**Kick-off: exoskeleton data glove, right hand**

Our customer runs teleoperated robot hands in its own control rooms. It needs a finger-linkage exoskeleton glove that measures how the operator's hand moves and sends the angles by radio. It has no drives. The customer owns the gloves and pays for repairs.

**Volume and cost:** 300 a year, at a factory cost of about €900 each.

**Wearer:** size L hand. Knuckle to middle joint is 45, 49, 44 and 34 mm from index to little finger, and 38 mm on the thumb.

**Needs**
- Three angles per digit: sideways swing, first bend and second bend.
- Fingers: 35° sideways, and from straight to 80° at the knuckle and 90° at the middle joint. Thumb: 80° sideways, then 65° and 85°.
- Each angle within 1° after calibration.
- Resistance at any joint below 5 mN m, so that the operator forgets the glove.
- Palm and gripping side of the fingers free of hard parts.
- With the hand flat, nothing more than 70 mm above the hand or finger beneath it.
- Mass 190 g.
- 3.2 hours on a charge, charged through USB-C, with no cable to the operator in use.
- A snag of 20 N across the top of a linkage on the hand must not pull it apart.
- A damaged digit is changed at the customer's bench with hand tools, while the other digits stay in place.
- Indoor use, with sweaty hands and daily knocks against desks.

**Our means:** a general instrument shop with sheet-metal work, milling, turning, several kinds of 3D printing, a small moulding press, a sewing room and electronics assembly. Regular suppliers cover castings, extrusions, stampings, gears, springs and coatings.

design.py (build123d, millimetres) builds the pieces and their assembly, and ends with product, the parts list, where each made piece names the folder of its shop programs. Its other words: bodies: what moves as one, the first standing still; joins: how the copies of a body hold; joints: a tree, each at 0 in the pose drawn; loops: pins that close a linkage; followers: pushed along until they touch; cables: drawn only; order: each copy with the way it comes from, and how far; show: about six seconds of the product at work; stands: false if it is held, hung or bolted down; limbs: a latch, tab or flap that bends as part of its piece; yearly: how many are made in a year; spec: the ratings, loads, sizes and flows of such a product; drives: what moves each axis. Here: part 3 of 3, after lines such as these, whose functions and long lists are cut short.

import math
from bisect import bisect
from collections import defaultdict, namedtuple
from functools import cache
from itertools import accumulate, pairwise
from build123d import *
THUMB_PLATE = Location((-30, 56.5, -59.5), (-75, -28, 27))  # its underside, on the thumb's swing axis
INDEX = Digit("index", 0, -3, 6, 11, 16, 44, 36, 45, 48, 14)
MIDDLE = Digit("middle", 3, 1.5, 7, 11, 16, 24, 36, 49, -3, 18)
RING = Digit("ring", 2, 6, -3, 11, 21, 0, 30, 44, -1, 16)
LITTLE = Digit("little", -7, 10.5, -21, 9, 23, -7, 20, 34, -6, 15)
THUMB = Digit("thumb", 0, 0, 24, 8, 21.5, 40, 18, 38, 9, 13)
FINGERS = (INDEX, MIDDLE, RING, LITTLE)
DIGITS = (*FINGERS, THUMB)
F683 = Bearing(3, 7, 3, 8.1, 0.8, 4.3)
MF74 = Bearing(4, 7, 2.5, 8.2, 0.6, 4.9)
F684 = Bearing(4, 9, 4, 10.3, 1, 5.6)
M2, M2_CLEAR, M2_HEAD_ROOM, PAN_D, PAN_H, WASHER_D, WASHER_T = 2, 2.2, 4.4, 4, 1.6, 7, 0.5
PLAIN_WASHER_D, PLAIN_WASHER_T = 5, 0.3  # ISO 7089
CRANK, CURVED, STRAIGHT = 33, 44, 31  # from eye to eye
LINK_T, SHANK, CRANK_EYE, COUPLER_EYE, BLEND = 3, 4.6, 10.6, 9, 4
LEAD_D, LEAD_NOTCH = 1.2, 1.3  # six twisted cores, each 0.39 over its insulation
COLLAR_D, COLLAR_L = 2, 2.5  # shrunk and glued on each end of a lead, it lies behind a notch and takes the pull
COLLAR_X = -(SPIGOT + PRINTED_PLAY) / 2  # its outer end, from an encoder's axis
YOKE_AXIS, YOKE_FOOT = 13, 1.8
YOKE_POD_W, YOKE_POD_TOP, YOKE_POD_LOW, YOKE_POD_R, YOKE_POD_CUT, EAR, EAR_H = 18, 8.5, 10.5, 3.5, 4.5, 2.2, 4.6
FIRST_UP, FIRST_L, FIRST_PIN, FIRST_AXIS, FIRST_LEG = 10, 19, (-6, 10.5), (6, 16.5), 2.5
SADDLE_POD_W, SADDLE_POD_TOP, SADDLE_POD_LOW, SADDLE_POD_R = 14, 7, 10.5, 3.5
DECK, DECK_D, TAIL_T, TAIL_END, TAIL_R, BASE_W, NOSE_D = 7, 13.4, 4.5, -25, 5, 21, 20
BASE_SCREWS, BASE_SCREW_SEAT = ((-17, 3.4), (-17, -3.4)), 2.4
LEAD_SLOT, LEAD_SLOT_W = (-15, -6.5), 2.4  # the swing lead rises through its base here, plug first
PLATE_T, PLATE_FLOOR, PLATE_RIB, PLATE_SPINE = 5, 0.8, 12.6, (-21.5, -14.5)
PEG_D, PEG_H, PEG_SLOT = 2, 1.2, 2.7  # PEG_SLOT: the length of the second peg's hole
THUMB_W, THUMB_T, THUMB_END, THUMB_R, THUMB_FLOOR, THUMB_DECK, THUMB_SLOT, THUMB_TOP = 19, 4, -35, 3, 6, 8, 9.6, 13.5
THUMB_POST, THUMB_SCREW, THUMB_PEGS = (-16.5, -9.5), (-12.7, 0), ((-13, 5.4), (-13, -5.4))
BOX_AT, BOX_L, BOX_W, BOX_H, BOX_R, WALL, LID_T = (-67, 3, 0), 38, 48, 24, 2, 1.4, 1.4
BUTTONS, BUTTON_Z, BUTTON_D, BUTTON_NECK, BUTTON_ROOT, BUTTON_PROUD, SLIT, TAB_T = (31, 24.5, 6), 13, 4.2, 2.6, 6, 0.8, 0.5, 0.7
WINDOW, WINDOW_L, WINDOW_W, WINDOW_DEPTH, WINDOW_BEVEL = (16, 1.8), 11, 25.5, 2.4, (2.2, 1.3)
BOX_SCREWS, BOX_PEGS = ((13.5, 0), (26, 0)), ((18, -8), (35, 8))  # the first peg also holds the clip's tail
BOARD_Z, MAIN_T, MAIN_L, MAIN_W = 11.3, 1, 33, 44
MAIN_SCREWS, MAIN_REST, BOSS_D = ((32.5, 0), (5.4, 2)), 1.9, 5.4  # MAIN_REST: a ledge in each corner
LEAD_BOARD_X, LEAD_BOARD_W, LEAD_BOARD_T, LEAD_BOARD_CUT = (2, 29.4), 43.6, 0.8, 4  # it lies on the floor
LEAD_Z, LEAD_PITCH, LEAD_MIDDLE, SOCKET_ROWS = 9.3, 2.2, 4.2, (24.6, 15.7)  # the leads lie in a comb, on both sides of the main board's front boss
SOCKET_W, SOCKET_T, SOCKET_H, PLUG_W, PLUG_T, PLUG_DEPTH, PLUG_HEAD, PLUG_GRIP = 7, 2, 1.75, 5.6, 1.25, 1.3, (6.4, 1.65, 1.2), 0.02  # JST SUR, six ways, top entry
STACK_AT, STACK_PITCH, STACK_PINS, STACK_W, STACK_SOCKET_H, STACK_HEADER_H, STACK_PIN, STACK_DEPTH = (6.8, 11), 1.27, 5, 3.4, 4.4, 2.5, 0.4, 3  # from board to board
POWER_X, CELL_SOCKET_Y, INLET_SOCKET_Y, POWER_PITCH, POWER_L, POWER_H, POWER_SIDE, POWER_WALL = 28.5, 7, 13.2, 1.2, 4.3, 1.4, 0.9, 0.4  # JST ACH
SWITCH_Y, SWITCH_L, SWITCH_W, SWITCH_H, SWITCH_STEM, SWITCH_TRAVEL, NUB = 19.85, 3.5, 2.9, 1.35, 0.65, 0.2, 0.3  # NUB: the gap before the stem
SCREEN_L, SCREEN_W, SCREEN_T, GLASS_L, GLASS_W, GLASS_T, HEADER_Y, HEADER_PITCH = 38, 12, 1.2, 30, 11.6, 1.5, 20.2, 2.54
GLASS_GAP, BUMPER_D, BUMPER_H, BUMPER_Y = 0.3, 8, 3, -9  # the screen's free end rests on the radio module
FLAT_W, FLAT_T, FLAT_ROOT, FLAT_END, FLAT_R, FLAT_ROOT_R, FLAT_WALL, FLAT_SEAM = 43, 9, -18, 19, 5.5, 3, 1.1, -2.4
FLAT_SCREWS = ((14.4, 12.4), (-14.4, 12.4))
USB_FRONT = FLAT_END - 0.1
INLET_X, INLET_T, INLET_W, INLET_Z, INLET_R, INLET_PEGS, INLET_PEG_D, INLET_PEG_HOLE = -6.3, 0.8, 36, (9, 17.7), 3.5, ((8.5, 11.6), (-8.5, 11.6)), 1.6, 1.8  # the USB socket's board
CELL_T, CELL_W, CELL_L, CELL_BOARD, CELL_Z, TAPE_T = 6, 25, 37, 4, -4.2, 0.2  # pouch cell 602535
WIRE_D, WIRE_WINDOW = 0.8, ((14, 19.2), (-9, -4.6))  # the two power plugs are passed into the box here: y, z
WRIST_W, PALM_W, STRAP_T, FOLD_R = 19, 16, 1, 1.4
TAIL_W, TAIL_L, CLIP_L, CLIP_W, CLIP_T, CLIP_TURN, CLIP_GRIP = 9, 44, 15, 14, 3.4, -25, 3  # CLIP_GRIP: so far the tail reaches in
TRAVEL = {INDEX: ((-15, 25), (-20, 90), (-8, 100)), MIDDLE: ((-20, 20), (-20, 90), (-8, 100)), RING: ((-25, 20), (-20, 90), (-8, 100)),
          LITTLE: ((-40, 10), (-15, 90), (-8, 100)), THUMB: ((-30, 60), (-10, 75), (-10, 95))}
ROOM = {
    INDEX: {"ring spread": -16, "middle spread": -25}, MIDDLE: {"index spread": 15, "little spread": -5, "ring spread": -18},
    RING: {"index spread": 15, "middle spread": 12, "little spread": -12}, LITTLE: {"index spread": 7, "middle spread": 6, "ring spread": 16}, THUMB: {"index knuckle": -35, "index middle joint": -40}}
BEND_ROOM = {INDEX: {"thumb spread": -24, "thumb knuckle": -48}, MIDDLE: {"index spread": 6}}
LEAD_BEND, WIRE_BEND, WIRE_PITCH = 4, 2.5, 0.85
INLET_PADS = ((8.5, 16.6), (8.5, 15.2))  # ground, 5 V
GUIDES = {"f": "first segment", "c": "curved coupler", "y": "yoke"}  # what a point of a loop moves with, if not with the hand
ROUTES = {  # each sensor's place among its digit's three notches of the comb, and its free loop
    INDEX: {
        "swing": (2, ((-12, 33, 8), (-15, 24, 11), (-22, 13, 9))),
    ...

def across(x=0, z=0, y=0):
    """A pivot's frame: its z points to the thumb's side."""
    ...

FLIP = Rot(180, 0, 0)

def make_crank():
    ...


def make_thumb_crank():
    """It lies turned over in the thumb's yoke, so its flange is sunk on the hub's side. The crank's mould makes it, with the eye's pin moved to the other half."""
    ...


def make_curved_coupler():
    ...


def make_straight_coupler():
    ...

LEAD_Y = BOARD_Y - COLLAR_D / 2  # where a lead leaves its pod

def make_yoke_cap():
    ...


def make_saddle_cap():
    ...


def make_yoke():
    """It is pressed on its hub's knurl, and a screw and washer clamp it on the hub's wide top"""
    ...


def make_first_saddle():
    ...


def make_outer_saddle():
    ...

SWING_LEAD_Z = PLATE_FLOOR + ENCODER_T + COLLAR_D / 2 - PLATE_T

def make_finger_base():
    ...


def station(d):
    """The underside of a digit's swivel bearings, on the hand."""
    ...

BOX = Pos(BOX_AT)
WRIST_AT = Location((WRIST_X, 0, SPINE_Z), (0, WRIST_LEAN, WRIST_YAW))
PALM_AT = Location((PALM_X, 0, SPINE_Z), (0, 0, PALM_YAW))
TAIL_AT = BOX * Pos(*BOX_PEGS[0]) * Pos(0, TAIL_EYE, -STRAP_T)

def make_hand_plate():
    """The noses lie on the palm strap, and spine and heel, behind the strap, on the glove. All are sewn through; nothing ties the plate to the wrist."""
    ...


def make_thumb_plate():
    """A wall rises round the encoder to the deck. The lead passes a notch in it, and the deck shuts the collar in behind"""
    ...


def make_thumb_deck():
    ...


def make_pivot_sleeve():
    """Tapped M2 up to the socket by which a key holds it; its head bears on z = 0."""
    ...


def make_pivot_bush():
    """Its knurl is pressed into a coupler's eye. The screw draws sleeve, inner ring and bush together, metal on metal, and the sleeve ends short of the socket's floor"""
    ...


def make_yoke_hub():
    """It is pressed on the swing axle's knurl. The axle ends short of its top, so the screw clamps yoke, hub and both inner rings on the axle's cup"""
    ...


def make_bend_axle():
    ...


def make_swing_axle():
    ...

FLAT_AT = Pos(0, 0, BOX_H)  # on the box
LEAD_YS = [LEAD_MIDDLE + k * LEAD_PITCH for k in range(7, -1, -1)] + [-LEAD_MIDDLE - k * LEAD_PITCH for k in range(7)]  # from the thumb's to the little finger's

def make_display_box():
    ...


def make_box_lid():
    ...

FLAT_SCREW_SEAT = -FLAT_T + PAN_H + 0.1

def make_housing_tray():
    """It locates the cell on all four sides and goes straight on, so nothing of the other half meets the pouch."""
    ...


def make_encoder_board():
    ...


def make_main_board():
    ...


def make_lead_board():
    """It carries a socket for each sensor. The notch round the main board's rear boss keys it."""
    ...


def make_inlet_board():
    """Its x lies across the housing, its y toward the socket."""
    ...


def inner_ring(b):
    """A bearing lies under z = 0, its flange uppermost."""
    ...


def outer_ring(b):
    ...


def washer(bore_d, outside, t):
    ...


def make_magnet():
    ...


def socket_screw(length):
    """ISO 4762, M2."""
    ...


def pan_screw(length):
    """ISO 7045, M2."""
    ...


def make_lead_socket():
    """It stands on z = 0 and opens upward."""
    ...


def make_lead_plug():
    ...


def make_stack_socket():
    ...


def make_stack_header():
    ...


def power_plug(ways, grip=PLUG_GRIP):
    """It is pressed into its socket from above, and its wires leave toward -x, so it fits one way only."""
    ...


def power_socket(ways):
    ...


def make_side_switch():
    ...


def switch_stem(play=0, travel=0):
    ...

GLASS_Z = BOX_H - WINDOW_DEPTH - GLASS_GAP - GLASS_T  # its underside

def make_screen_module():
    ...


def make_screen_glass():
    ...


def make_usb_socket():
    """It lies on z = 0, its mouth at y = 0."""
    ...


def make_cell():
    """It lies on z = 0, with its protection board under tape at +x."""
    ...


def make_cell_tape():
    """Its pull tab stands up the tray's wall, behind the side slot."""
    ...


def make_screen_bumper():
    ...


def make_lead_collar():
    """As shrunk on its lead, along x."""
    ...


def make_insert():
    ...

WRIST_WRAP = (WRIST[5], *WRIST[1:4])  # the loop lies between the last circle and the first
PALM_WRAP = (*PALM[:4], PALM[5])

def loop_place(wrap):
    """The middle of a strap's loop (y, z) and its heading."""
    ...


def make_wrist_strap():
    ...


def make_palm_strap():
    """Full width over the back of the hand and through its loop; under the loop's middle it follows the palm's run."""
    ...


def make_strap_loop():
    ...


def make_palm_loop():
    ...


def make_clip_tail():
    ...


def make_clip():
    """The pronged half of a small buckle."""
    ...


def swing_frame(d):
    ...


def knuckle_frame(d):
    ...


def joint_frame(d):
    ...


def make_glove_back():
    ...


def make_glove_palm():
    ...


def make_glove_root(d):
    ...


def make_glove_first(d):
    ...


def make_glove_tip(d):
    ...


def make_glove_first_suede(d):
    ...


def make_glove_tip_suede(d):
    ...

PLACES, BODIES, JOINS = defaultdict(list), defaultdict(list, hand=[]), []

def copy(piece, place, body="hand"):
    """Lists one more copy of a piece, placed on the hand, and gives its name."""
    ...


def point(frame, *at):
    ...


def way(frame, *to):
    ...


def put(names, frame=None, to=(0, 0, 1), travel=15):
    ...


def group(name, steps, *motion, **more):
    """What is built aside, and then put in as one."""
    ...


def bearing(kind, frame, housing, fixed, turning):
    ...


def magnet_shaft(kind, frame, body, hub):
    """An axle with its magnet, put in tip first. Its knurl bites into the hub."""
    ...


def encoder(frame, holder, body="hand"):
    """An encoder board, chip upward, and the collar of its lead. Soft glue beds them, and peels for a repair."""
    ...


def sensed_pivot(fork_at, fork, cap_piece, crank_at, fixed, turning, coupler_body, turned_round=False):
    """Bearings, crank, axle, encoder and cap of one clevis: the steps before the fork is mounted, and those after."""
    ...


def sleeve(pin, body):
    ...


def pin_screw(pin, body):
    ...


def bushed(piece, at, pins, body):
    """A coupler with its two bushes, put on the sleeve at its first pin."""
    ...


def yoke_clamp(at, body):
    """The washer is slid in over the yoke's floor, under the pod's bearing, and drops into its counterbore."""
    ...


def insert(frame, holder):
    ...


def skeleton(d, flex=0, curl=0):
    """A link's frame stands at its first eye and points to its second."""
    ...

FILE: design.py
def chain(d):
    """One digit's linkage, built aside on its base."""
    yoke_at, first_at, outer_at, crank_at, curved_at, crank2_at, straight_at = skeleton(d)
    yoke_b, crank_b, curved_b, first_b, crank2_b, straight_b, outer_b = (f"{d.name} {part}" for part in ("yoke", "base crank", "curved coupler", "first segment", "outer crank", "straight coupler", "outer segment"))
    pins = [curved_at * across(), curved_at * across(CURVED), straight_at * across(), straight_at * across(STRAIGHT)]
    thumb, at = d is THUMB, station(d)
    base, yoke, hub = copy("Thumb deck" if thumb else "Finger base", at), copy("Yoke", yoke_at, yoke_b), copy("Yoke hub", yoke_at, yoke_b)
    first, outer = copy("First saddle", first_at, first_b), copy("Outer saddle", outer_at, outer_b)
    steps = [put(base), bearing("Swivel bearing", at * FLIP, base, "hand", yoke_b), bearing("Swivel bearing", at * Pos(0, 0, DECK + F684.lip), base, "hand", yoke_b),
             *magnet_shaft("Swing axle", yoke_at * Pos(0, 0, -DECK), yoke_b, hub), put(hub, at)]
    before, after = sensed_pivot(yoke_at * Pos(0, 0, YOKE_AXIS), yoke, "Yoke cap", crank_at, yoke_b, crank_b, curved_b, turned_round=thumb)
    steps += [*group(yoke.lower(), [put(yoke), *before], at), *yoke_clamp(yoke_at, yoke_b), *after, sleeve(pins[0], curved_b), *bushed("Curved coupler", curved_at, pins[:2], curved_b), pin_screw(pins[0], curved_b)]
    before, after = sensed_pivot(first_at * Pos(FIRST_AXIS[0], 0, FIRST_AXIS[1]), first, "Saddle cap", crank2_at, first_b, crank2_b, straight_b)
    lug_bearing = bearing("Pivot bearing", pins[1] * Pos(0, 0, LINK_T / 2), first, first_b, curved_b)
    steps += [*group(first.lower(), [put(first), lug_bearing, *before, sleeve(pins[1], curved_b), *after, sleeve(pins[2], straight_b)], pins[1], travel=25), pin_screw(pins[1], curved_b),
              *bushed("Straight coupler", straight_at, pins[2:], straight_b), pin_screw(pins[2], straight_b)]
    lug_bearing = bearing("Pivot bearing", pins[3] * Pos(0, 0, LINK_T / 2), outer, outer_b, straight_b)
    steps += [*group(outer.lower(), [put(outer), lug_bearing, sleeve(pins[3], straight_b)], pins[3], travel=25), pin_screw(pins[3], straight_b)]
    JOINS.extend([[hub, yoke, "press"], [first, f"Glove {d.name} first-1", "glue"], [outer, f"Glove {d.name} tip-1", "glue"]])
    tilt = math.radians(max(d.bend + d.curl, 0) / 2)
    lift, off = ([length * v for v in way(swing_frame(d), *to)] for length, to in ((PEG_H + 0.4, (0, 0, 1)), (80, (math.sin(tilt), 0, math.cos(tilt)))))
    return [{"group": f"{d.name} chain", "steps": steps}, {"put": [f"@{d.name} chain"], "path": [lift, off]}]


GLOVE_PARTS = {"root": "knuckle", "first": "first segment", "first suede": "first segment", "tip": "outer segment", "tip suede": "outer segment"}


def glove():
    fingers = [copy(f"Glove {d.name} {part}", Location(), f"{d.name} {body}") for d in DIGITS for part, body in GLOVE_PARTS.items()]
    return [put([copy("Glove back", Location()), copy("Glove palm", Location()), *fingers])]


def straps():
    steps = []
    for piece, loop_piece, frame, wrap in (("Wrist strap", "Strap loop", WRIST_AT, WRIST_WRAP), ("Palm strap", "Palm loop", PALM_AT, PALM_WRAP)):
        y, z, turn = loop_place(wrap)
        band, loop = copy(piece, frame), copy(loop_piece, frame * Location((0, y, z), (math.degrees(turn), 0, 0)))
        JOINS.extend([[band, "Glove back-1", "sew"], [band, loop, "sew"]])  # one end is sewn round the loop; the other is drawn tight and holds by hook and loop
        steps += [put(loop, frame * Rot(math.degrees(turn), 0, 0), (0, 0, -1)), {"put": [band], "in_place": "wound"}]
    return steps


def plate(piece, at, inserts, digits, *cloths):
    """A plate with its inserts is sewn on; then its swing encoders are laid in."""
    name = copy(piece, at)
    JOINS.extend([name, cloth_piece, "sew"] for cloth_piece in cloths)
    steps = group(piece.lower(), [put(name), *(insert(frame, name) for frame in inserts)], at, travel=40)
    for d in digits:
        frame = station(d) * Pos(0, 0, PLATE_FLOOR - PLATE_T) * Rot(0, 0, 90 * (d is THUMB))
        steps += [put(part, frame) for part in encoder(frame, name)]
    return steps


def plates_and_chains():
    seats = [station(d) * Pos(x, y) for d in FINGERS for x, y in BASE_SCREWS] + [BOX * Pos(x, y) for x, y in BOX_SCREWS]
    steps = plate("Hand plate", Location(), seats, FINGERS, "Palm strap-1", "Glove back-1")
    steps += plate("Thumb plate", THUMB_PLATE, [THUMB_PLATE * Pos(*THUMB_SCREW, THUMB_SLOT)], [THUMB], "Glove back-1")
    for d in FINGERS:
        steps += [*chain(d), put([copy("Pan screw M2x5", station(d) * Pos(x, y, BASE_SCREW_SEAT)) for x, y in BASE_SCREWS], station(d))]
    deck = THUMB_PLATE * Pos(*THUMB_SCREW, THUMB_TOP)
    return steps + [*chain(THUMB), put(copy("Washer", deck), deck), put(copy("Socket screw M2x8", deck * Pos(0, 0, WASHER_T)), deck)]


FLAT_HOUSING = BOX * FLAT_AT
INLET = FLAT_HOUSING * Location(Plane((INLET_X, 0, 0), (0, 1, 0), (1, 0, 0)))
CELL_AT = FLAT_HOUSING * Location(Plane((FLAT_WALL - FLAT_T, 0, CELL_Z), (0, 1, 0), (1, 0, 0)))
LEAD_BOARD_TOP, MAIN_TOP = BOX * Pos(0, 0, WALL + LEAD_BOARD_T), BOX * Pos(0, 0, BOARD_Z + MAIN_T)
SOCKETS = [(SOCKET_ROWS[k % 2], y) for k, y in enumerate(LEAD_YS)]
POWER = {"Cell": (CELL_SOCKET_Y, 3), "Inlet": (INLET_SOCKET_Y, 2)}  # where each plug goes in, and its ways
TRAY_SEATS = [FLAT_HOUSING * Pos(INLET_X + INLET_T, y, z) * Rot(0, -90, 0) for y, z in FLAT_SCREWS]
MAIN_SEATS = [BOX * Pos(x, y, BOARD_Z) for x, y in MAIN_SCREWS]
SWITCHES = [MAIN_TOP * Pos(x, SWITCH_Y) for x in BUTTONS]


def display_box():
    """The open box and its lead board. Each lead is passed in through the slot, plugged in from above and laid in the comb, with a dab of soft glue under its collar."""
    box, board = copy("Display box", BOX), copy("Lead board", BOX * Pos(0, 0, WALL))
    tail, clip = copy("Clip tail", TAIL_AT), copy("Clip", TAIL_AT * Location((0, -TAIL_L, STRAP_T / 2), (0, 0, CLIP_TURN)) * Pos(0, CLIP_GRIP))
    sockets, plugs = ([copy(piece, LEAD_BOARD_TOP * Pos(at)) for at in SOCKETS] for piece in ("Lead socket", "Lead plug"))
    stack, collars = copy("Stack socket", LEAD_BOARD_TOP * Pos(STACK_AT)), [copy("Lead collar", BOX * Pos(BOX_L - WALL - COLLAR_L, y, LEAD_Z)) for y in LEAD_YS]
    JOINS.extend([[tail, clip, "sew"], *([part, board, "solder"] for part in (*sockets, stack)), *([collar, box, "glue"] for collar in collars)])
    JOINS.extend([plug, socket, "press"] for plug, socket in zip(plugs, sockets))  # a plug holds by its contacts and a friction bump, and pulls out
    return [*group("clip", [put(tail), put(clip, BOX, (0, -1, 0))], BOX),
            *group("display box", [put(box), *(insert(frame, box) for frame in (*MAIN_SEATS, *TRAY_SEATS))], BOX, travel=50),
            *group("lead board", [put(board), put([*sockets, stack], BOX)], BOX, travel=30),
            put([copy("Pan screw M2x5", LEAD_BOARD_TOP * Pos(at)) for at in BOX_SCREWS], BOX, travel=30), put(plugs, BOX, travel=25),
            *(put(collar, BOX, (-0.2, 0, 1), 20) for collar in collars)]


def main_board():
    board, stack = copy("Main board", BOX * Pos(0, 0, BOARD_Z)), copy("Stack header", LEAD_BOARD_TOP * Pos(STACK_AT))
    sockets = [copy(f"{kind} socket", MAIN_TOP * Pos(POWER_X, y)) for kind, (y, _) in POWER.items()]
    switches = [copy("Side switch", frame) for frame in SWITCHES]
    stems = [copy("Switch stem", frame, f"stem {k}") for k, frame in enumerate(SWITCHES, 1)]
    screen, bumper = [copy("Screen module", BOX), copy("Screen glass", BOX)], copy("Screen bumper", BOX * Pos(WINDOW[0], BUMPER_Y, GLASS_Z - SCREEN_T))
    JOINS.extend([[*screen, "glue"], [bumper, screen[0], "glue"], *([part, board, "solder"] for part in (stack, *sockets, *switches, screen[0]))])
    steps = [put(board), put(stack, BOX, (0, 0, -1)), put(sockets + switches + stems, BOX), *group("screen", [put(screen), put(bumper, BOX, (0, 0, -1))], BOX)]
    return [*group("main board", steps, BOX, travel=30), put([copy("Pan screw M2x4", frame * Pos(0, 0, MAIN_T)) for frame in MAIN_SEATS], BOX, travel=25)]


def flat_housing():
    """Cell and inlet board come with their plugs, which are passed into the box as the tray goes on. The cell is plugged in last, and the lid follows."""
    tray, board, usb = copy("Housing tray", FLAT_HOUSING), copy("Inlet board", INLET), copy("USB socket", INLET * Pos(0, USB_FRONT, INLET_T))
    tape, cell, lid = copy("Cell tape", CELL_AT), copy("Cell", CELL_AT * Pos(0, 0, TAPE_T)), copy("Box lid", BOX)
    plugs = [copy(f"{kind} plug", MAIN_TOP * Pos(POWER_X, y)) for kind, (y, _) in POWER.items()]
    JOINS.extend([[usb, board, "solder"], [tape, tray, "glue"], [cell, tape, "glue"], [tray, "Display box-1", "snap"], [lid, "Display box-1", "snap"]])
    JOINS.extend([plug, f"{kind} socket-1", "press"] for plug, kind in zip(plugs, POWER))
    return [*group("housing tray", [put(tray), put(tape, CELL_AT), put(cell, CELL_AT), *group("inlet", [put(board), put(usb, INLET)], INLET)], FLAT_HOUSING, (-1, 0, 0), 9),
            put([copy("Pan screw M2x5", frame * Pos(0, 0, INLET_X + INLET_T - FLAT_SCREW_SEAT)) for frame in TRAY_SEATS], FLAT_HOUSING, (-1, 0, 0)),
            *(put(plug, BOX) for plug in reversed(plugs)), put(lid, BOX, travel=25)]


# The glove is dressed on a hand form, whose marks place plates and saddles. The screws of all pivots and axles go in with a thread lock that is safe for plastics:
# those of the links at 0.15 Nm, and those of the yokes, whose washers bear on nylon, at 0.08 Nm.
ORDER = glove() + straps() + plates_and_chains() + display_box() + main_board() + flat_housing()

BLACK, GREY, DARK = "#2a2a2b plastic", "#bdbbb4 fabric", "#58595b fabric"
GLOVE = "stretch-knit glove with perforated suede palm, right hand, size L"


def made(name, material, finish):
    return {name: {"folder": name.lower().replace(" ", "_"), "material": material, "finish": finish}}


def bought(name, sold_as, material, finish, grams, **more):
    return {name: {"bought": sold_as, "material": material, "finish": finish, "grams": grams, **more}}


def ball_bearing(kind, sold_as, outer_grams, inner_grams):
    return bought(f"{kind} outer ring", sold_as, "stainless steel 420", "stainless steel", outer_grams) | bought(f"{kind} inner ring", sold_as, "stainless steel 420", "stainless steel", inner_grams)


PRINTED = ("Hand plate", "Finger base", "Thumb plate", "Thumb deck", "Yoke", "Yoke cap", "First saddle", "Saddle cap", "Outer saddle", "Display box", "Box lid", "Housing tray")
ENTRIES = [
    *(made(name, "PA12", BLACK) for name in PRINTED),
    *(made(name, "PA6-GF30", BLACK) for name in ("Crank", "Thumb crank", "Curved coupler", "Straight coupler")),
    made("Pivot sleeve", "stainless steel 303", "stainless steel"),
    made("Pivot bush", "aluminium 6061-T6", "black anodised aluminium"),
    *(made(name, "aluminium 7075-T6", "aluminium") for name in ("Bend axle", "Swing axle")),  # light, and not magnetic
    made("Yoke hub", "aluminium 6061-T6", "aluminium"),  # softer than the knurl that bites into it
    *(made(name, "FR4", "black") for name in ("Encoder board", "Lead board", "Main board", "Inlet board")),
    *(made(name, "fabric", "#232221 fabric") for name in ("Wrist strap", "Palm strap", "Clip tail")),
    bought("Glove back", GLOVE, "fabric", GREY, 8),
    bought("Glove palm", GLOVE, "fabric", DARK, 3),
    *(bought(f"Glove {d.name} {part}", GLOVE, "fabric", *((DARK, 0.4) if "suede" in part else (GREY, 0.5))) for d in DIGITS for part in GLOVE_PARTS),
    bought("Strap loop", "rectangular strap loop 20 mm", "acetal (POM)", BLACK, 0.7),
    bought("Palm loop", "rectangular strap loop for 16 mm webbing", "acetal (POM)", BLACK, 0.6),
    bought("Clip", "side-release buckle 10 mm, pronged half", "acetal (POM)", BLACK, 0.6),
    ball_bearing("Pivot bearing", "flanged ball bearing F683ZZ, 3 x 7 x 3", 0.41, 0.12),
    ball_bearing("Sensor bearing", "flanged ball bearing MF74ZZ, 4 x 7 x 2.5", 0.3, 0.1),
    ball_bearing("Swivel bearing", "flanged ball bearing F684ZZ, 4 x 9 x 4", 0.85, 0.3),
    bought("Magnet", "neodymium magnet 4 x 1, magnetised across its diameter", "neodymium", "nickel", 0.095),
    bought("Lead socket", "JST SUR socket BM06B-SURS-TF, 6 ways, top entry, 0.5 A", "PA6", "#e8e2d0 plastic", 0.04),
    bought("Lead plug", "JST SUR plug 06SUR-32S, 6 ways for AWG 32, 0.5 A", "PA6", "#f2f0ea plastic", 0.03),
    bought("Stack socket", "pin socket 2 x 5, 1.27 pitch, surface mount, 1 A", "PA6", "black plastic", 0.15),
    bought("Stack header", "stacking pin header 2 x 5, 1.27 pitch, surface mount, 1 A", "PA6", "black plastic", 0.17),
    *(bought(f"{kind} socket", f"JST ACH socket BM0{ways}B-ACHSS, {ways} ways, 2 A", "PA6", "#e8e2d0 plastic", 0.03) for kind, (_, ways) in POWER.items()),
    *(bought(f"{kind} plug", f"JST ACH plug ACHR-0{ways}V-S, {ways} ways, 2 A", "PA6", "#f2f0ea plastic", 0.02) for kind, (_, ways) in POWER.items()),
    *(bought(name, "tactile switch EVQ-P7A, side push, 2.2 N, 12 V 50 mA", "PA6", "black plastic", grams) for name, grams in (("Side switch", 0.03), ("Switch stem", 0.005))),
    bought("Screen module", "OLED module 0.91 inch, I2C, 3.3 V, with pin header", "FR4", "#1c3f8f plastic", 1.5),
    bought("Screen glass", "OLED module 0.91 inch, I2C, 3.3 V, with pin header", "glass", "#39414d paint", 1.1),
    bought("USB socket", "USB-C receptacle USB4125, 6 pins, 5 V 3 A", "stainless steel 304", "stainless steel", 0.6),
    bought("Cell", "lithium pouch cell 602535, 3.7 V, 0.5 Ah, 6 x 25 x 37, with protection board, thermistor and plug lead", "cell in aluminium foil", "aluminium", 10),
    bought("Cell tape", "stretch-release adhesive strip 20 x 29 x 0.2, with pull tab", "TPE", "white", 0.05),
    bought("Screen bumper", "self-adhesive rubber bumper 8 x 3", "rubber", "black rubber", 0.15),
    bought("Lead collar", "heat-shrink sleeve 3:1, glue-lined, 2.5 long", "rubber", "black rubber", 0.005),
    bought("Washer", "large washer 2.2 x 7 x 0.5, stainless", "stainless steel 304", "stainless steel", 0.14),
    {"Yoke washer": {"bought": "ISO7089 M2", "finish": "stainless steel"}},
    {"Insert": {"bought": "INSERT M2x3"}},
    {f"Socket screw M2x{length}": {"bought": f"ISO4762 M2x{length}", "finish": "stainless steel"} for length in (6, 8)},
    {f"Pan screw M2x{length}": {"bought": f"ISO7045 M2x{length}", "finish": "stainless steel"} for length in (4, 5)},
]
PIECES = {name: entry for entries in ENTRIES for name, entry in entries.items()}


def hinge(name, on, moves, frame, travel, to=(0, 1, 0), **more):
    return {"name": name, "type": "hinge", "on": on, "moves": moves, "at": point(frame), "axis": way(frame, *to), "range": [round(v, 1) for v in travel], **more}


def turn_between(a, b):
    x = (a.inverse() * b).x_axis.direction
    return -math.degrees(math.atan2(x.Z, x.X))


def joints(d):
    """Five of a chain's seven pivots; the other two close its loops. Spread, knuckle and middle joint are the wearer's own, and the glove has only cloth there."""
    swings, bends, curls = TRAVEL[d]
    *_, crank_at, curved_at, crank2_at, straight_at = skeleton(d)
    frames = (swing_frame(d), *skeleton(d)[1:])
    bent, curled = [(swing_frame(d), *skeleton(d, flex=v - d.bend)[1:]) for v in bends], [skeleton(d, curl=v - d.curl) for v in curls]

    def travel(poses, on, moves):
        turns = [(turn_between(pose[on], pose[moves]) - turn_between(frames[on], frames[moves]) + 180) % 360 - 180 for pose in poses]
        return sorted(turns)

    n, swing, room = d.name, [v - d.spread for v in swings], {"after": BEND_ROOM[d]} if d in BEND_ROOM else {}
    return [
        hinge(f"{n} swing", "hand", f"{n} yoke", station(d), swing, (0, 0, 1), holds_by="hand", after=ROOM[d]),
        hinge(f"{n} spread", "hand", f"{n} knuckle", station(d) * Pos(0, 0, -d.depth), swing, (0, 0, 1), holds_by="hand", after=ROOM[d]),
        hinge(f"{n} knuckle", f"{n} knuckle", f"{n} first segment", knuckle_frame(d), [v - d.bend for v in bends], holds_by="hand", **room),
        hinge(f"{n} base crank", f"{n} yoke", f"{n} base crank", crank_at, travel(bent, 0, 3), holds_by="hand", **room),
        hinge(f"{n} first apex", f"{n} base crank", f"{n} curved coupler", curved_at, travel(bent, 3, 4), holds_by="hand", **room),
        hinge(f"{n} middle joint", f"{n} first segment", f"{n} outer segment", joint_frame(d), [v - d.curl for v in curls], flexes=f"Glove {n} tip-1", holds_by="hand"),
        hinge(f"{n} outer crank", f"{n} first segment", f"{n} outer crank", crank2_at, travel(curled, 1, 5), holds_by="hand"),
        hinge(f"{n} second apex", f"{n} outer crank", f"{n} straight coupler", straight_at, travel(curled, 5, 6), holds_by="hand")]


def loops(d):
    *_, curved_at, _, straight_at = skeleton(d)
    return [{"between": [f"{d.name} {link}", f"{d.name} {segment}"], "at": point(frame, length, 0, 0), "axis": way(frame, 0, 1, 0)}
            for link, segment, frame, length in (("curved coupler", "first segment", curved_at, CURVED), ("straight coupler", "outer segment", straight_at, STRAIGHT))]


def button(k):
    """A tab of the box's wall bends about its root, and its nub pushes the stem of a switch."""
    x, reach = BUTTONS[k - 1], BUTTON_D / 2 + SLIT / 2
    corners = [[x - reach, SWITCH_Y + SWITCH_W / 2 + SWITCH_STEM, BUTTON_ROOT], [x + reach, BOX_W / 2 + BUTTON_PROUD + SLIT, BUTTON_Z + reach]]
    bend = math.degrees((NUB + SWITCH_TRAVEL) / (BUTTON_Z + BUTTON_PROUD - BUTTON_ROOT))
    return {"limbs": {"name": f"button {k}", "of": "Display box-1", "box": corners, "at": point(BOX, x, (BOX_W - TAB_T) / 2, BUTTON_ROOT), "axis": way(BOX, 1, 0, 0), "range": [0, round(bend, 1)]},
            "joints": {"name": f"switch {k}", "type": "slide", "on": "hand", "moves": f"stem {k}", "at": point(SWITCHES[k - 1]), "axis": way(BOX, 0, -1, 0), "range": [0, SWITCH_TRAVEL]},
            "followers": {"joint": f"switch {k}", "between": [f"Switch stem-{k}", "Display box-1"], "toward": -1}}


KEYS = [button(k + 1) for k in range(len(BUTTONS))]


def gesture(seconds, *digits):
    return {"move": {f"{d.name} {joint}": v - drawn for d, pose in zip(DIGITS, digits) for joint, v, drawn in zip(("spread", "knuckle", "middle joint"), pose, (d.spread, d.bend, d.curl))}, "seconds": seconds}


SHOW = [
    gesture(1.2, (20, 0, 15), (7, 0, 0), (-7, 0, 0), (-28, -5, 0), (45, 10, 0)),
    gesture(0.8, (4, 5, 15), (1, 5, 0), (-1, 5, 0), (-6, 5, 0), (45, -8, 5)),
    gesture(1.6, (2, 80, 95), (1, 88, 95), (-1, 88, 95), (-2, 88, 95), (45, -5, 15)),
    gesture(1.4, (16, 0, 15), (4, 5, 5), (-1, 60, 85), (-3, 60, 85), (22, 42, 45)),
    gesture(1, *((d.spread, d.bend, d.curl) for d in DIGITS))]


def stop(body, frame, at, to):
    return body, (frame * Pos(at)).position, (frame * Pos(to)).position - frame.position


def cable(d, finish, stops):
    """A stop without a direction lies on the circle through its neighbours."""
    through = []
    for k, (body, at, to) in enumerate(stops):
        if to is None:
            before, after = at - stops[k - 1][1], stops[k + 1][1] - at
            to = before / before.dot(before) + after / after.dot(after)
        through.append([body, point(Location(), *at), way(Location(), *to)])
    return {"d": d, "finish": finish, "through": through}


def lead(d, sensor):
    """From an encoder board, through collar and notch, by its free loop to the comb, and down into its own plug."""
    yoke_at, first_at, *_ = skeleton(d)
    back, start_x = (-1, 0, 0), COLLAR_X + COLLAR_L + 0.5
    if sensor == "swing":
        frame = station(d) * Rot(0, 0, 90 * (d is THUMB))
        start = [stop("hand", frame, (x, 0, SWING_LEAD_Z), back) for x in (start_x, -THUMB_W / 2 if d is THUMB else LEAD_SLOT[1])]
        if d is not THUMB:
            start.append(stop("hand", frame, (LEAD_SLOT[1] - LEAD_BEND, 0, SWING_LEAD_Z + LEAD_BEND), (0, 0, 1)))
    else:
        body, frame, wall = (f"{d.name} yoke", yoke_at * Pos(0, 0, YOKE_AXIS), YOKE_POD_W / 2 + EAR) if sensor == "base" else (f"{d.name} first segment", first_at * Pos(FIRST_AXIS[0], 0, FIRST_AXIS[1]), SADDLE_POD_W / 2 + 1)
        start = [stop(body, frame, (x, LEAD_Y, 0), back) for x in (start_x, -wall)]
    place, route = ROUTES[d][sensor]
    loop = [(f"{d.name} {GUIDES[guide[0]]}" if guide else "hand", Vector(x, y, z), None) for x, y, z, *guide in route]
    x, y = SOCKETS[3 * (THUMB, *FINGERS).index(d) + place]
    plug_top = WALL + LEAD_BOARD_T + SOCKET_H + PLUG_HEAD[2]
    inside = [stop("hand", BOX, (at, y, LEAD_Z), back) for at in (BOX_L, x + LEAD_Z - plug_top)] + [stop("hand", BOX, (x, y, plug_top), (0, 0, -1))]
    return cable(LEAD_D, "black rubber", start + loop + inside)


def wires():
    """Two wires from the inlet board, round the screw's boss, and three from the cell. Side by side they pass through the window and under the screen to their plugs."""
    face, board = FLAT_WALL + TAPE_T + 0.75 * CELL_T + WIRE_D / 2 - FLAT_T, INLET_X + INLET_T + WIRE_D / 2
    side, low = FLAT_SCREWS[0][0] + BOSS_D / 2 + WIRE_D / 2 + 0.05, WIRE_WINDOW[1][0] + WIRE_D
    ways = [(y, way, count) for y, count in (POWER["Inlet"], POWER["Cell"]) for way in range(count)]
    for k, (colour, (plug_y, way, count)) in enumerate(zip(("black", "red", "red", "black", "yellow"), ways)):
        y = side + (1 - k) * WIRE_PITCH
        if k < len(INLET_PADS):
            (pad_y, pad_z), top = INLET_PADS[k], FLAT_SCREWS[0][1] + y - FLAT_SCREWS[0][0]
            stops = [stop("hand", FLAT_HOUSING, at, (0, 1, 0)) for at in ((board, pad_y, pad_z), (face, FLAT_SCREWS[0][0], top))] + [stop("hand", FLAT_HOUSING, (face, y, FLAT_SCREWS[0][1]), (0, 0, -1))]
        else:
            stops = [stop("hand", FLAT_HOUSING, (face, y, CELL_Z + CELL_W / 4), (0, 0, -1))]
        stops += [stop("hand", FLAT_HOUSING, (face, y, low + WIRE_BEND), (0, 0, -1)), *(stop("hand", FLAT_HOUSING, (x, y, low), (1, 0, 0)) for x in (face + WIRE_BEND, BUTTONS[2])),
                  stop("hand", MAIN_TOP, (POWER_X - POWER_L / 2, plug_y + ((count - 1) / 2 - way) * POWER_PITCH, (POWER_H + POWER_WALL / 2) / 2), (1, 0, 0))]
        yield cable(WIRE_D, colour + " rubber", stops)


def copies(piece, shape):
    return [place * shape for place in PLACES[piece]]


if __name__ == "__main__":
    assembly = Compound(children=[
        *copies("Glove back", make_glove_back()),  # Glove back
        *copies("Glove palm", make_glove_palm()),  # Glove palm
        *copies("Glove index root", make_glove_root(INDEX)),  # Glove index root
        *copies("Glove index first", make_glove_first(INDEX)),  # Glove index first
        *copies("Glove index first suede", make_glove_first_suede(INDEX)),  # Glove index first suede
        *copies("Glove index tip", make_glove_tip(INDEX)),  # Glove index tip
        *copies("Glove index tip suede", make_glove_tip_suede(INDEX)),  # Glove index tip suede
        *copies("Glove middle root", make_glove_root(MIDDLE)),  # Glove middle root
        *copies("Glove middle first", make_glove_first(MIDDLE)),  # Glove middle first
        *copies("Glove middle first suede", make_glove_first_suede(MIDDLE)),  # Glove middle first suede
        *copies("Glove middle tip", make_glove_tip(MIDDLE)),  # Glove middle tip
        *copies("Glove middle tip suede", make_glove_tip_suede(MIDDLE)),  # Glove middle tip suede
        *copies("Glove ring root", make_glove_root(RING)),  # Glove ring root
        *copies("Glove ring first", make_glove_first(RING)),  # Glove ring first
        *copies("Glove ring first suede", make_glove_first_suede(RING)),  # Glove ring first suede
        *copies("Glove ring tip", make_glove_tip(RING)),  # Glove ring tip
        *copies("Glove ring tip suede", make_glove_tip_suede(RING)),  # Glove ring tip suede
        *copies("Glove little root", make_glove_root(LITTLE)),  # Glove little root
        *copies("Glove little first", make_glove_first(LITTLE)),  # Glove little first
        *copies("Glove little first suede", make_glove_first_suede(LITTLE)),  # Glove little first suede
        *copies("Glove little tip", make_glove_tip(LITTLE)),  # Glove little tip
        *copies("Glove little tip suede", make_glove_tip_suede(LITTLE)),  # Glove little tip suede
        *copies("Glove thumb root", make_glove_root(THUMB)),  # Glove thumb root
        *copies("Glove thumb first", make_glove_first(THUMB)),  # Glove thumb first
        *copies("Glove thumb first suede", make_glove_first_suede(THUMB)),  # Glove thumb first suede
        *copies("Glove thumb tip", make_glove_tip(THUMB)),  # Glove thumb tip
        *copies("Glove thumb tip suede", make_glove_tip_suede(THUMB)),  # Glove thumb tip suede
        *copies("Hand plate", make_hand_plate()),  # Hand plate
        *copies("Finger base", make_finger_base()),  # Finger base
        *copies("Thumb plate", make_thumb_plate()),  # Thumb plate
        *copies("Thumb deck", make_thumb_deck()),  # Thumb deck
        *copies("Yoke", make_yoke()),  # Yoke
        *copies("Yoke cap", make_yoke_cap()),  # Yoke cap
        *copies("Crank", make_crank()),  # Crank
        *copies("Thumb crank", make_thumb_crank()),  # Thumb crank
        *copies("Curved coupler", make_curved_coupler()),  # Curved coupler

        *copies("Straight coupler", make_straight_coupler()),  # Straight coupler
        *copies("First saddle", make_first_saddle()),  # First saddle
        *copies("Saddle cap", make_saddle_cap()),  # Saddle cap
        *copies("Outer saddle", make_outer_saddle()),  # Outer saddle
        *copies("Display box", make_display_box()),  # Display box
        *copies("Box lid", make_box_lid()),  # Box lid
        *copies("Housing tray", make_housing_tray()),  # Housing tray
        *copies("Pivot sleeve", make_pivot_sleeve()),  # Pivot sleeve
        *copies("Pivot bush", make_pivot_bush()),  # Pivot bush
        *copies("Yoke hub", make_yoke_hub()),  # Yoke hub
        *copies("Bend axle", make_bend_axle()),  # Bend axle
        *copies("Swing axle", make_swing_axle()),  # Swing axle
        *copies("Encoder board", make_encoder_board()),  # Encoder board
        *copies("Main board", make_main_board()),  # Main board
        *copies("Lead board", make_lead_board()),  # Lead board
        *copies("Inlet board", make_inlet_board()),  # Inlet board
        *copies("Wrist strap", make_wrist_strap()),  # Wrist strap
        *copies("Palm strap", make_palm_strap()),  # Palm strap
        *copies("Clip tail", make_clip_tail()),  # Clip tail
        *copies("Strap loop", make_strap_loop()),  # Strap loop
        *copies("Palm loop", make_palm_loop()),  # Palm loop
        *copies("Clip", make_clip()),  # Clip
        *copies("Magnet", make_magnet()),  # Magnet
        *copies("Lead socket", make_lead_socket()),  # Lead socket
        *copies("Lead plug", make_lead_plug()),  # Lead plug
        *copies("Stack socket", make_stack_socket()),  # Stack socket
        *copies("Stack header", make_stack_header()),  # Stack header
        *copies("Cell socket", power_socket(3)),  # Cell socket
        *copies("Cell plug", power_plug(3)),  # Cell plug
        *copies("Inlet socket", power_socket(2)),  # Inlet socket
        *copies("Inlet plug", power_plug(2)),  # Inlet plug
        *copies("Side switch", make_side_switch()),  # Side switch
        *copies("Screen module", make_screen_module()),  # Screen module
        *copies("Screen glass", make_screen_glass()),  # Screen glass
        *copies("USB socket", make_usb_socket()),  # USB socket
        *copies("Cell", make_cell()),  # Cell
        *copies("Cell tape", make_cell_tape()),  # Cell tape
        *copies("Screen bumper", make_screen_bumper()),  # Screen bumper
        *copies("Pivot bearing outer ring", outer_ring(F683)),  # Pivot bearing outer ring
        *copies("Pivot bearing inner ring", inner_ring(F683)),  # Pivot bearing inner ring
        *copies("Sensor bearing outer ring", outer_ring(MF74)),  # Sensor bearing outer ring
        *copies("Sensor bearing inner ring", inner_ring(MF74)),  # Sensor bearing inner ring
        *copies("Swivel bearing outer ring", outer_ring(F684)),  # Swivel bearing outer ring
        *copies("Swivel bearing inner ring", inner_ring(F684)),  # Swivel bearing inner ring
        *copies("Lead collar", make_lead_collar()),  # Lead collar
        *copies("Socket screw M2x6", socket_screw(6)),  # Socket screw M2x6
        *copies("Switch stem", switch_stem()),  # Switch stem
        *copies("Washer", washer(M2_CLEAR, WASHER_D, WASHER_T)),  # Washer
        *copies("Yoke washer", washer(M2_CLEAR, PLAIN_WASHER_D, PLAIN_WASHER_T)),  # Yoke washer
        *copies("Insert", make_insert()),  # Insert
        *copies("Socket screw M2x8", socket_screw(8)),  # Socket screw M2x8
        *copies("Pan screw M2x4", pan_screw(4)),  # Pan screw M2x4
        *copies("Pan screw M2x5", pan_screw(5)),  # Pan screw M2x5
    ])

product = {
    "name": "Exoskeleton data glove, right hand",
    "yearly": 300,
    "pieces": PIECES,
    "bodies": dict(BODIES),
    "joins": JOINS,
    "joints": [joint for d in DIGITS for joint in joints(d)] + [key["joints"] for key in KEYS],
    "limbs": [key["limbs"] for key in KEYS],
    "followers": [key["followers"] for key in KEYS],
    "loops": [loop for d in DIGITS for loop in loops(d)],
    "drives": [],  # no motor: the wearer moves every axis
    # Rails: 5 V, 0.45 A from the USB socket, by two wires and a plug to the main board's charger; 3.0 to 4.2 V, 0.5 A at most from the cell, by three wires and a plug to the main board and its 1 A fuse;
    # 3.3 V, 0.16 A on average from the main board's regulator, which the power button switches on and the radio module holds on. It reaches the lead board through the stacking header.
    # Each of the 15 encoders has a six-core lead (3.3 V, ground, clock, data out, data in, its own chip select) to its own plug on the lead board. Screen and buttons stand on the main board.
    "cables": [*(lead(d, sensor) for d in DIGITS for sensor in ROUTES[d]), *wires()],
    "order": ORDER,
    "show": SHOW,
    "stands": False,  # it is worn
    "spec": {"grams": 190, "volts": 3.7, "watts": 0.58, "run_hours": 3.2},
}
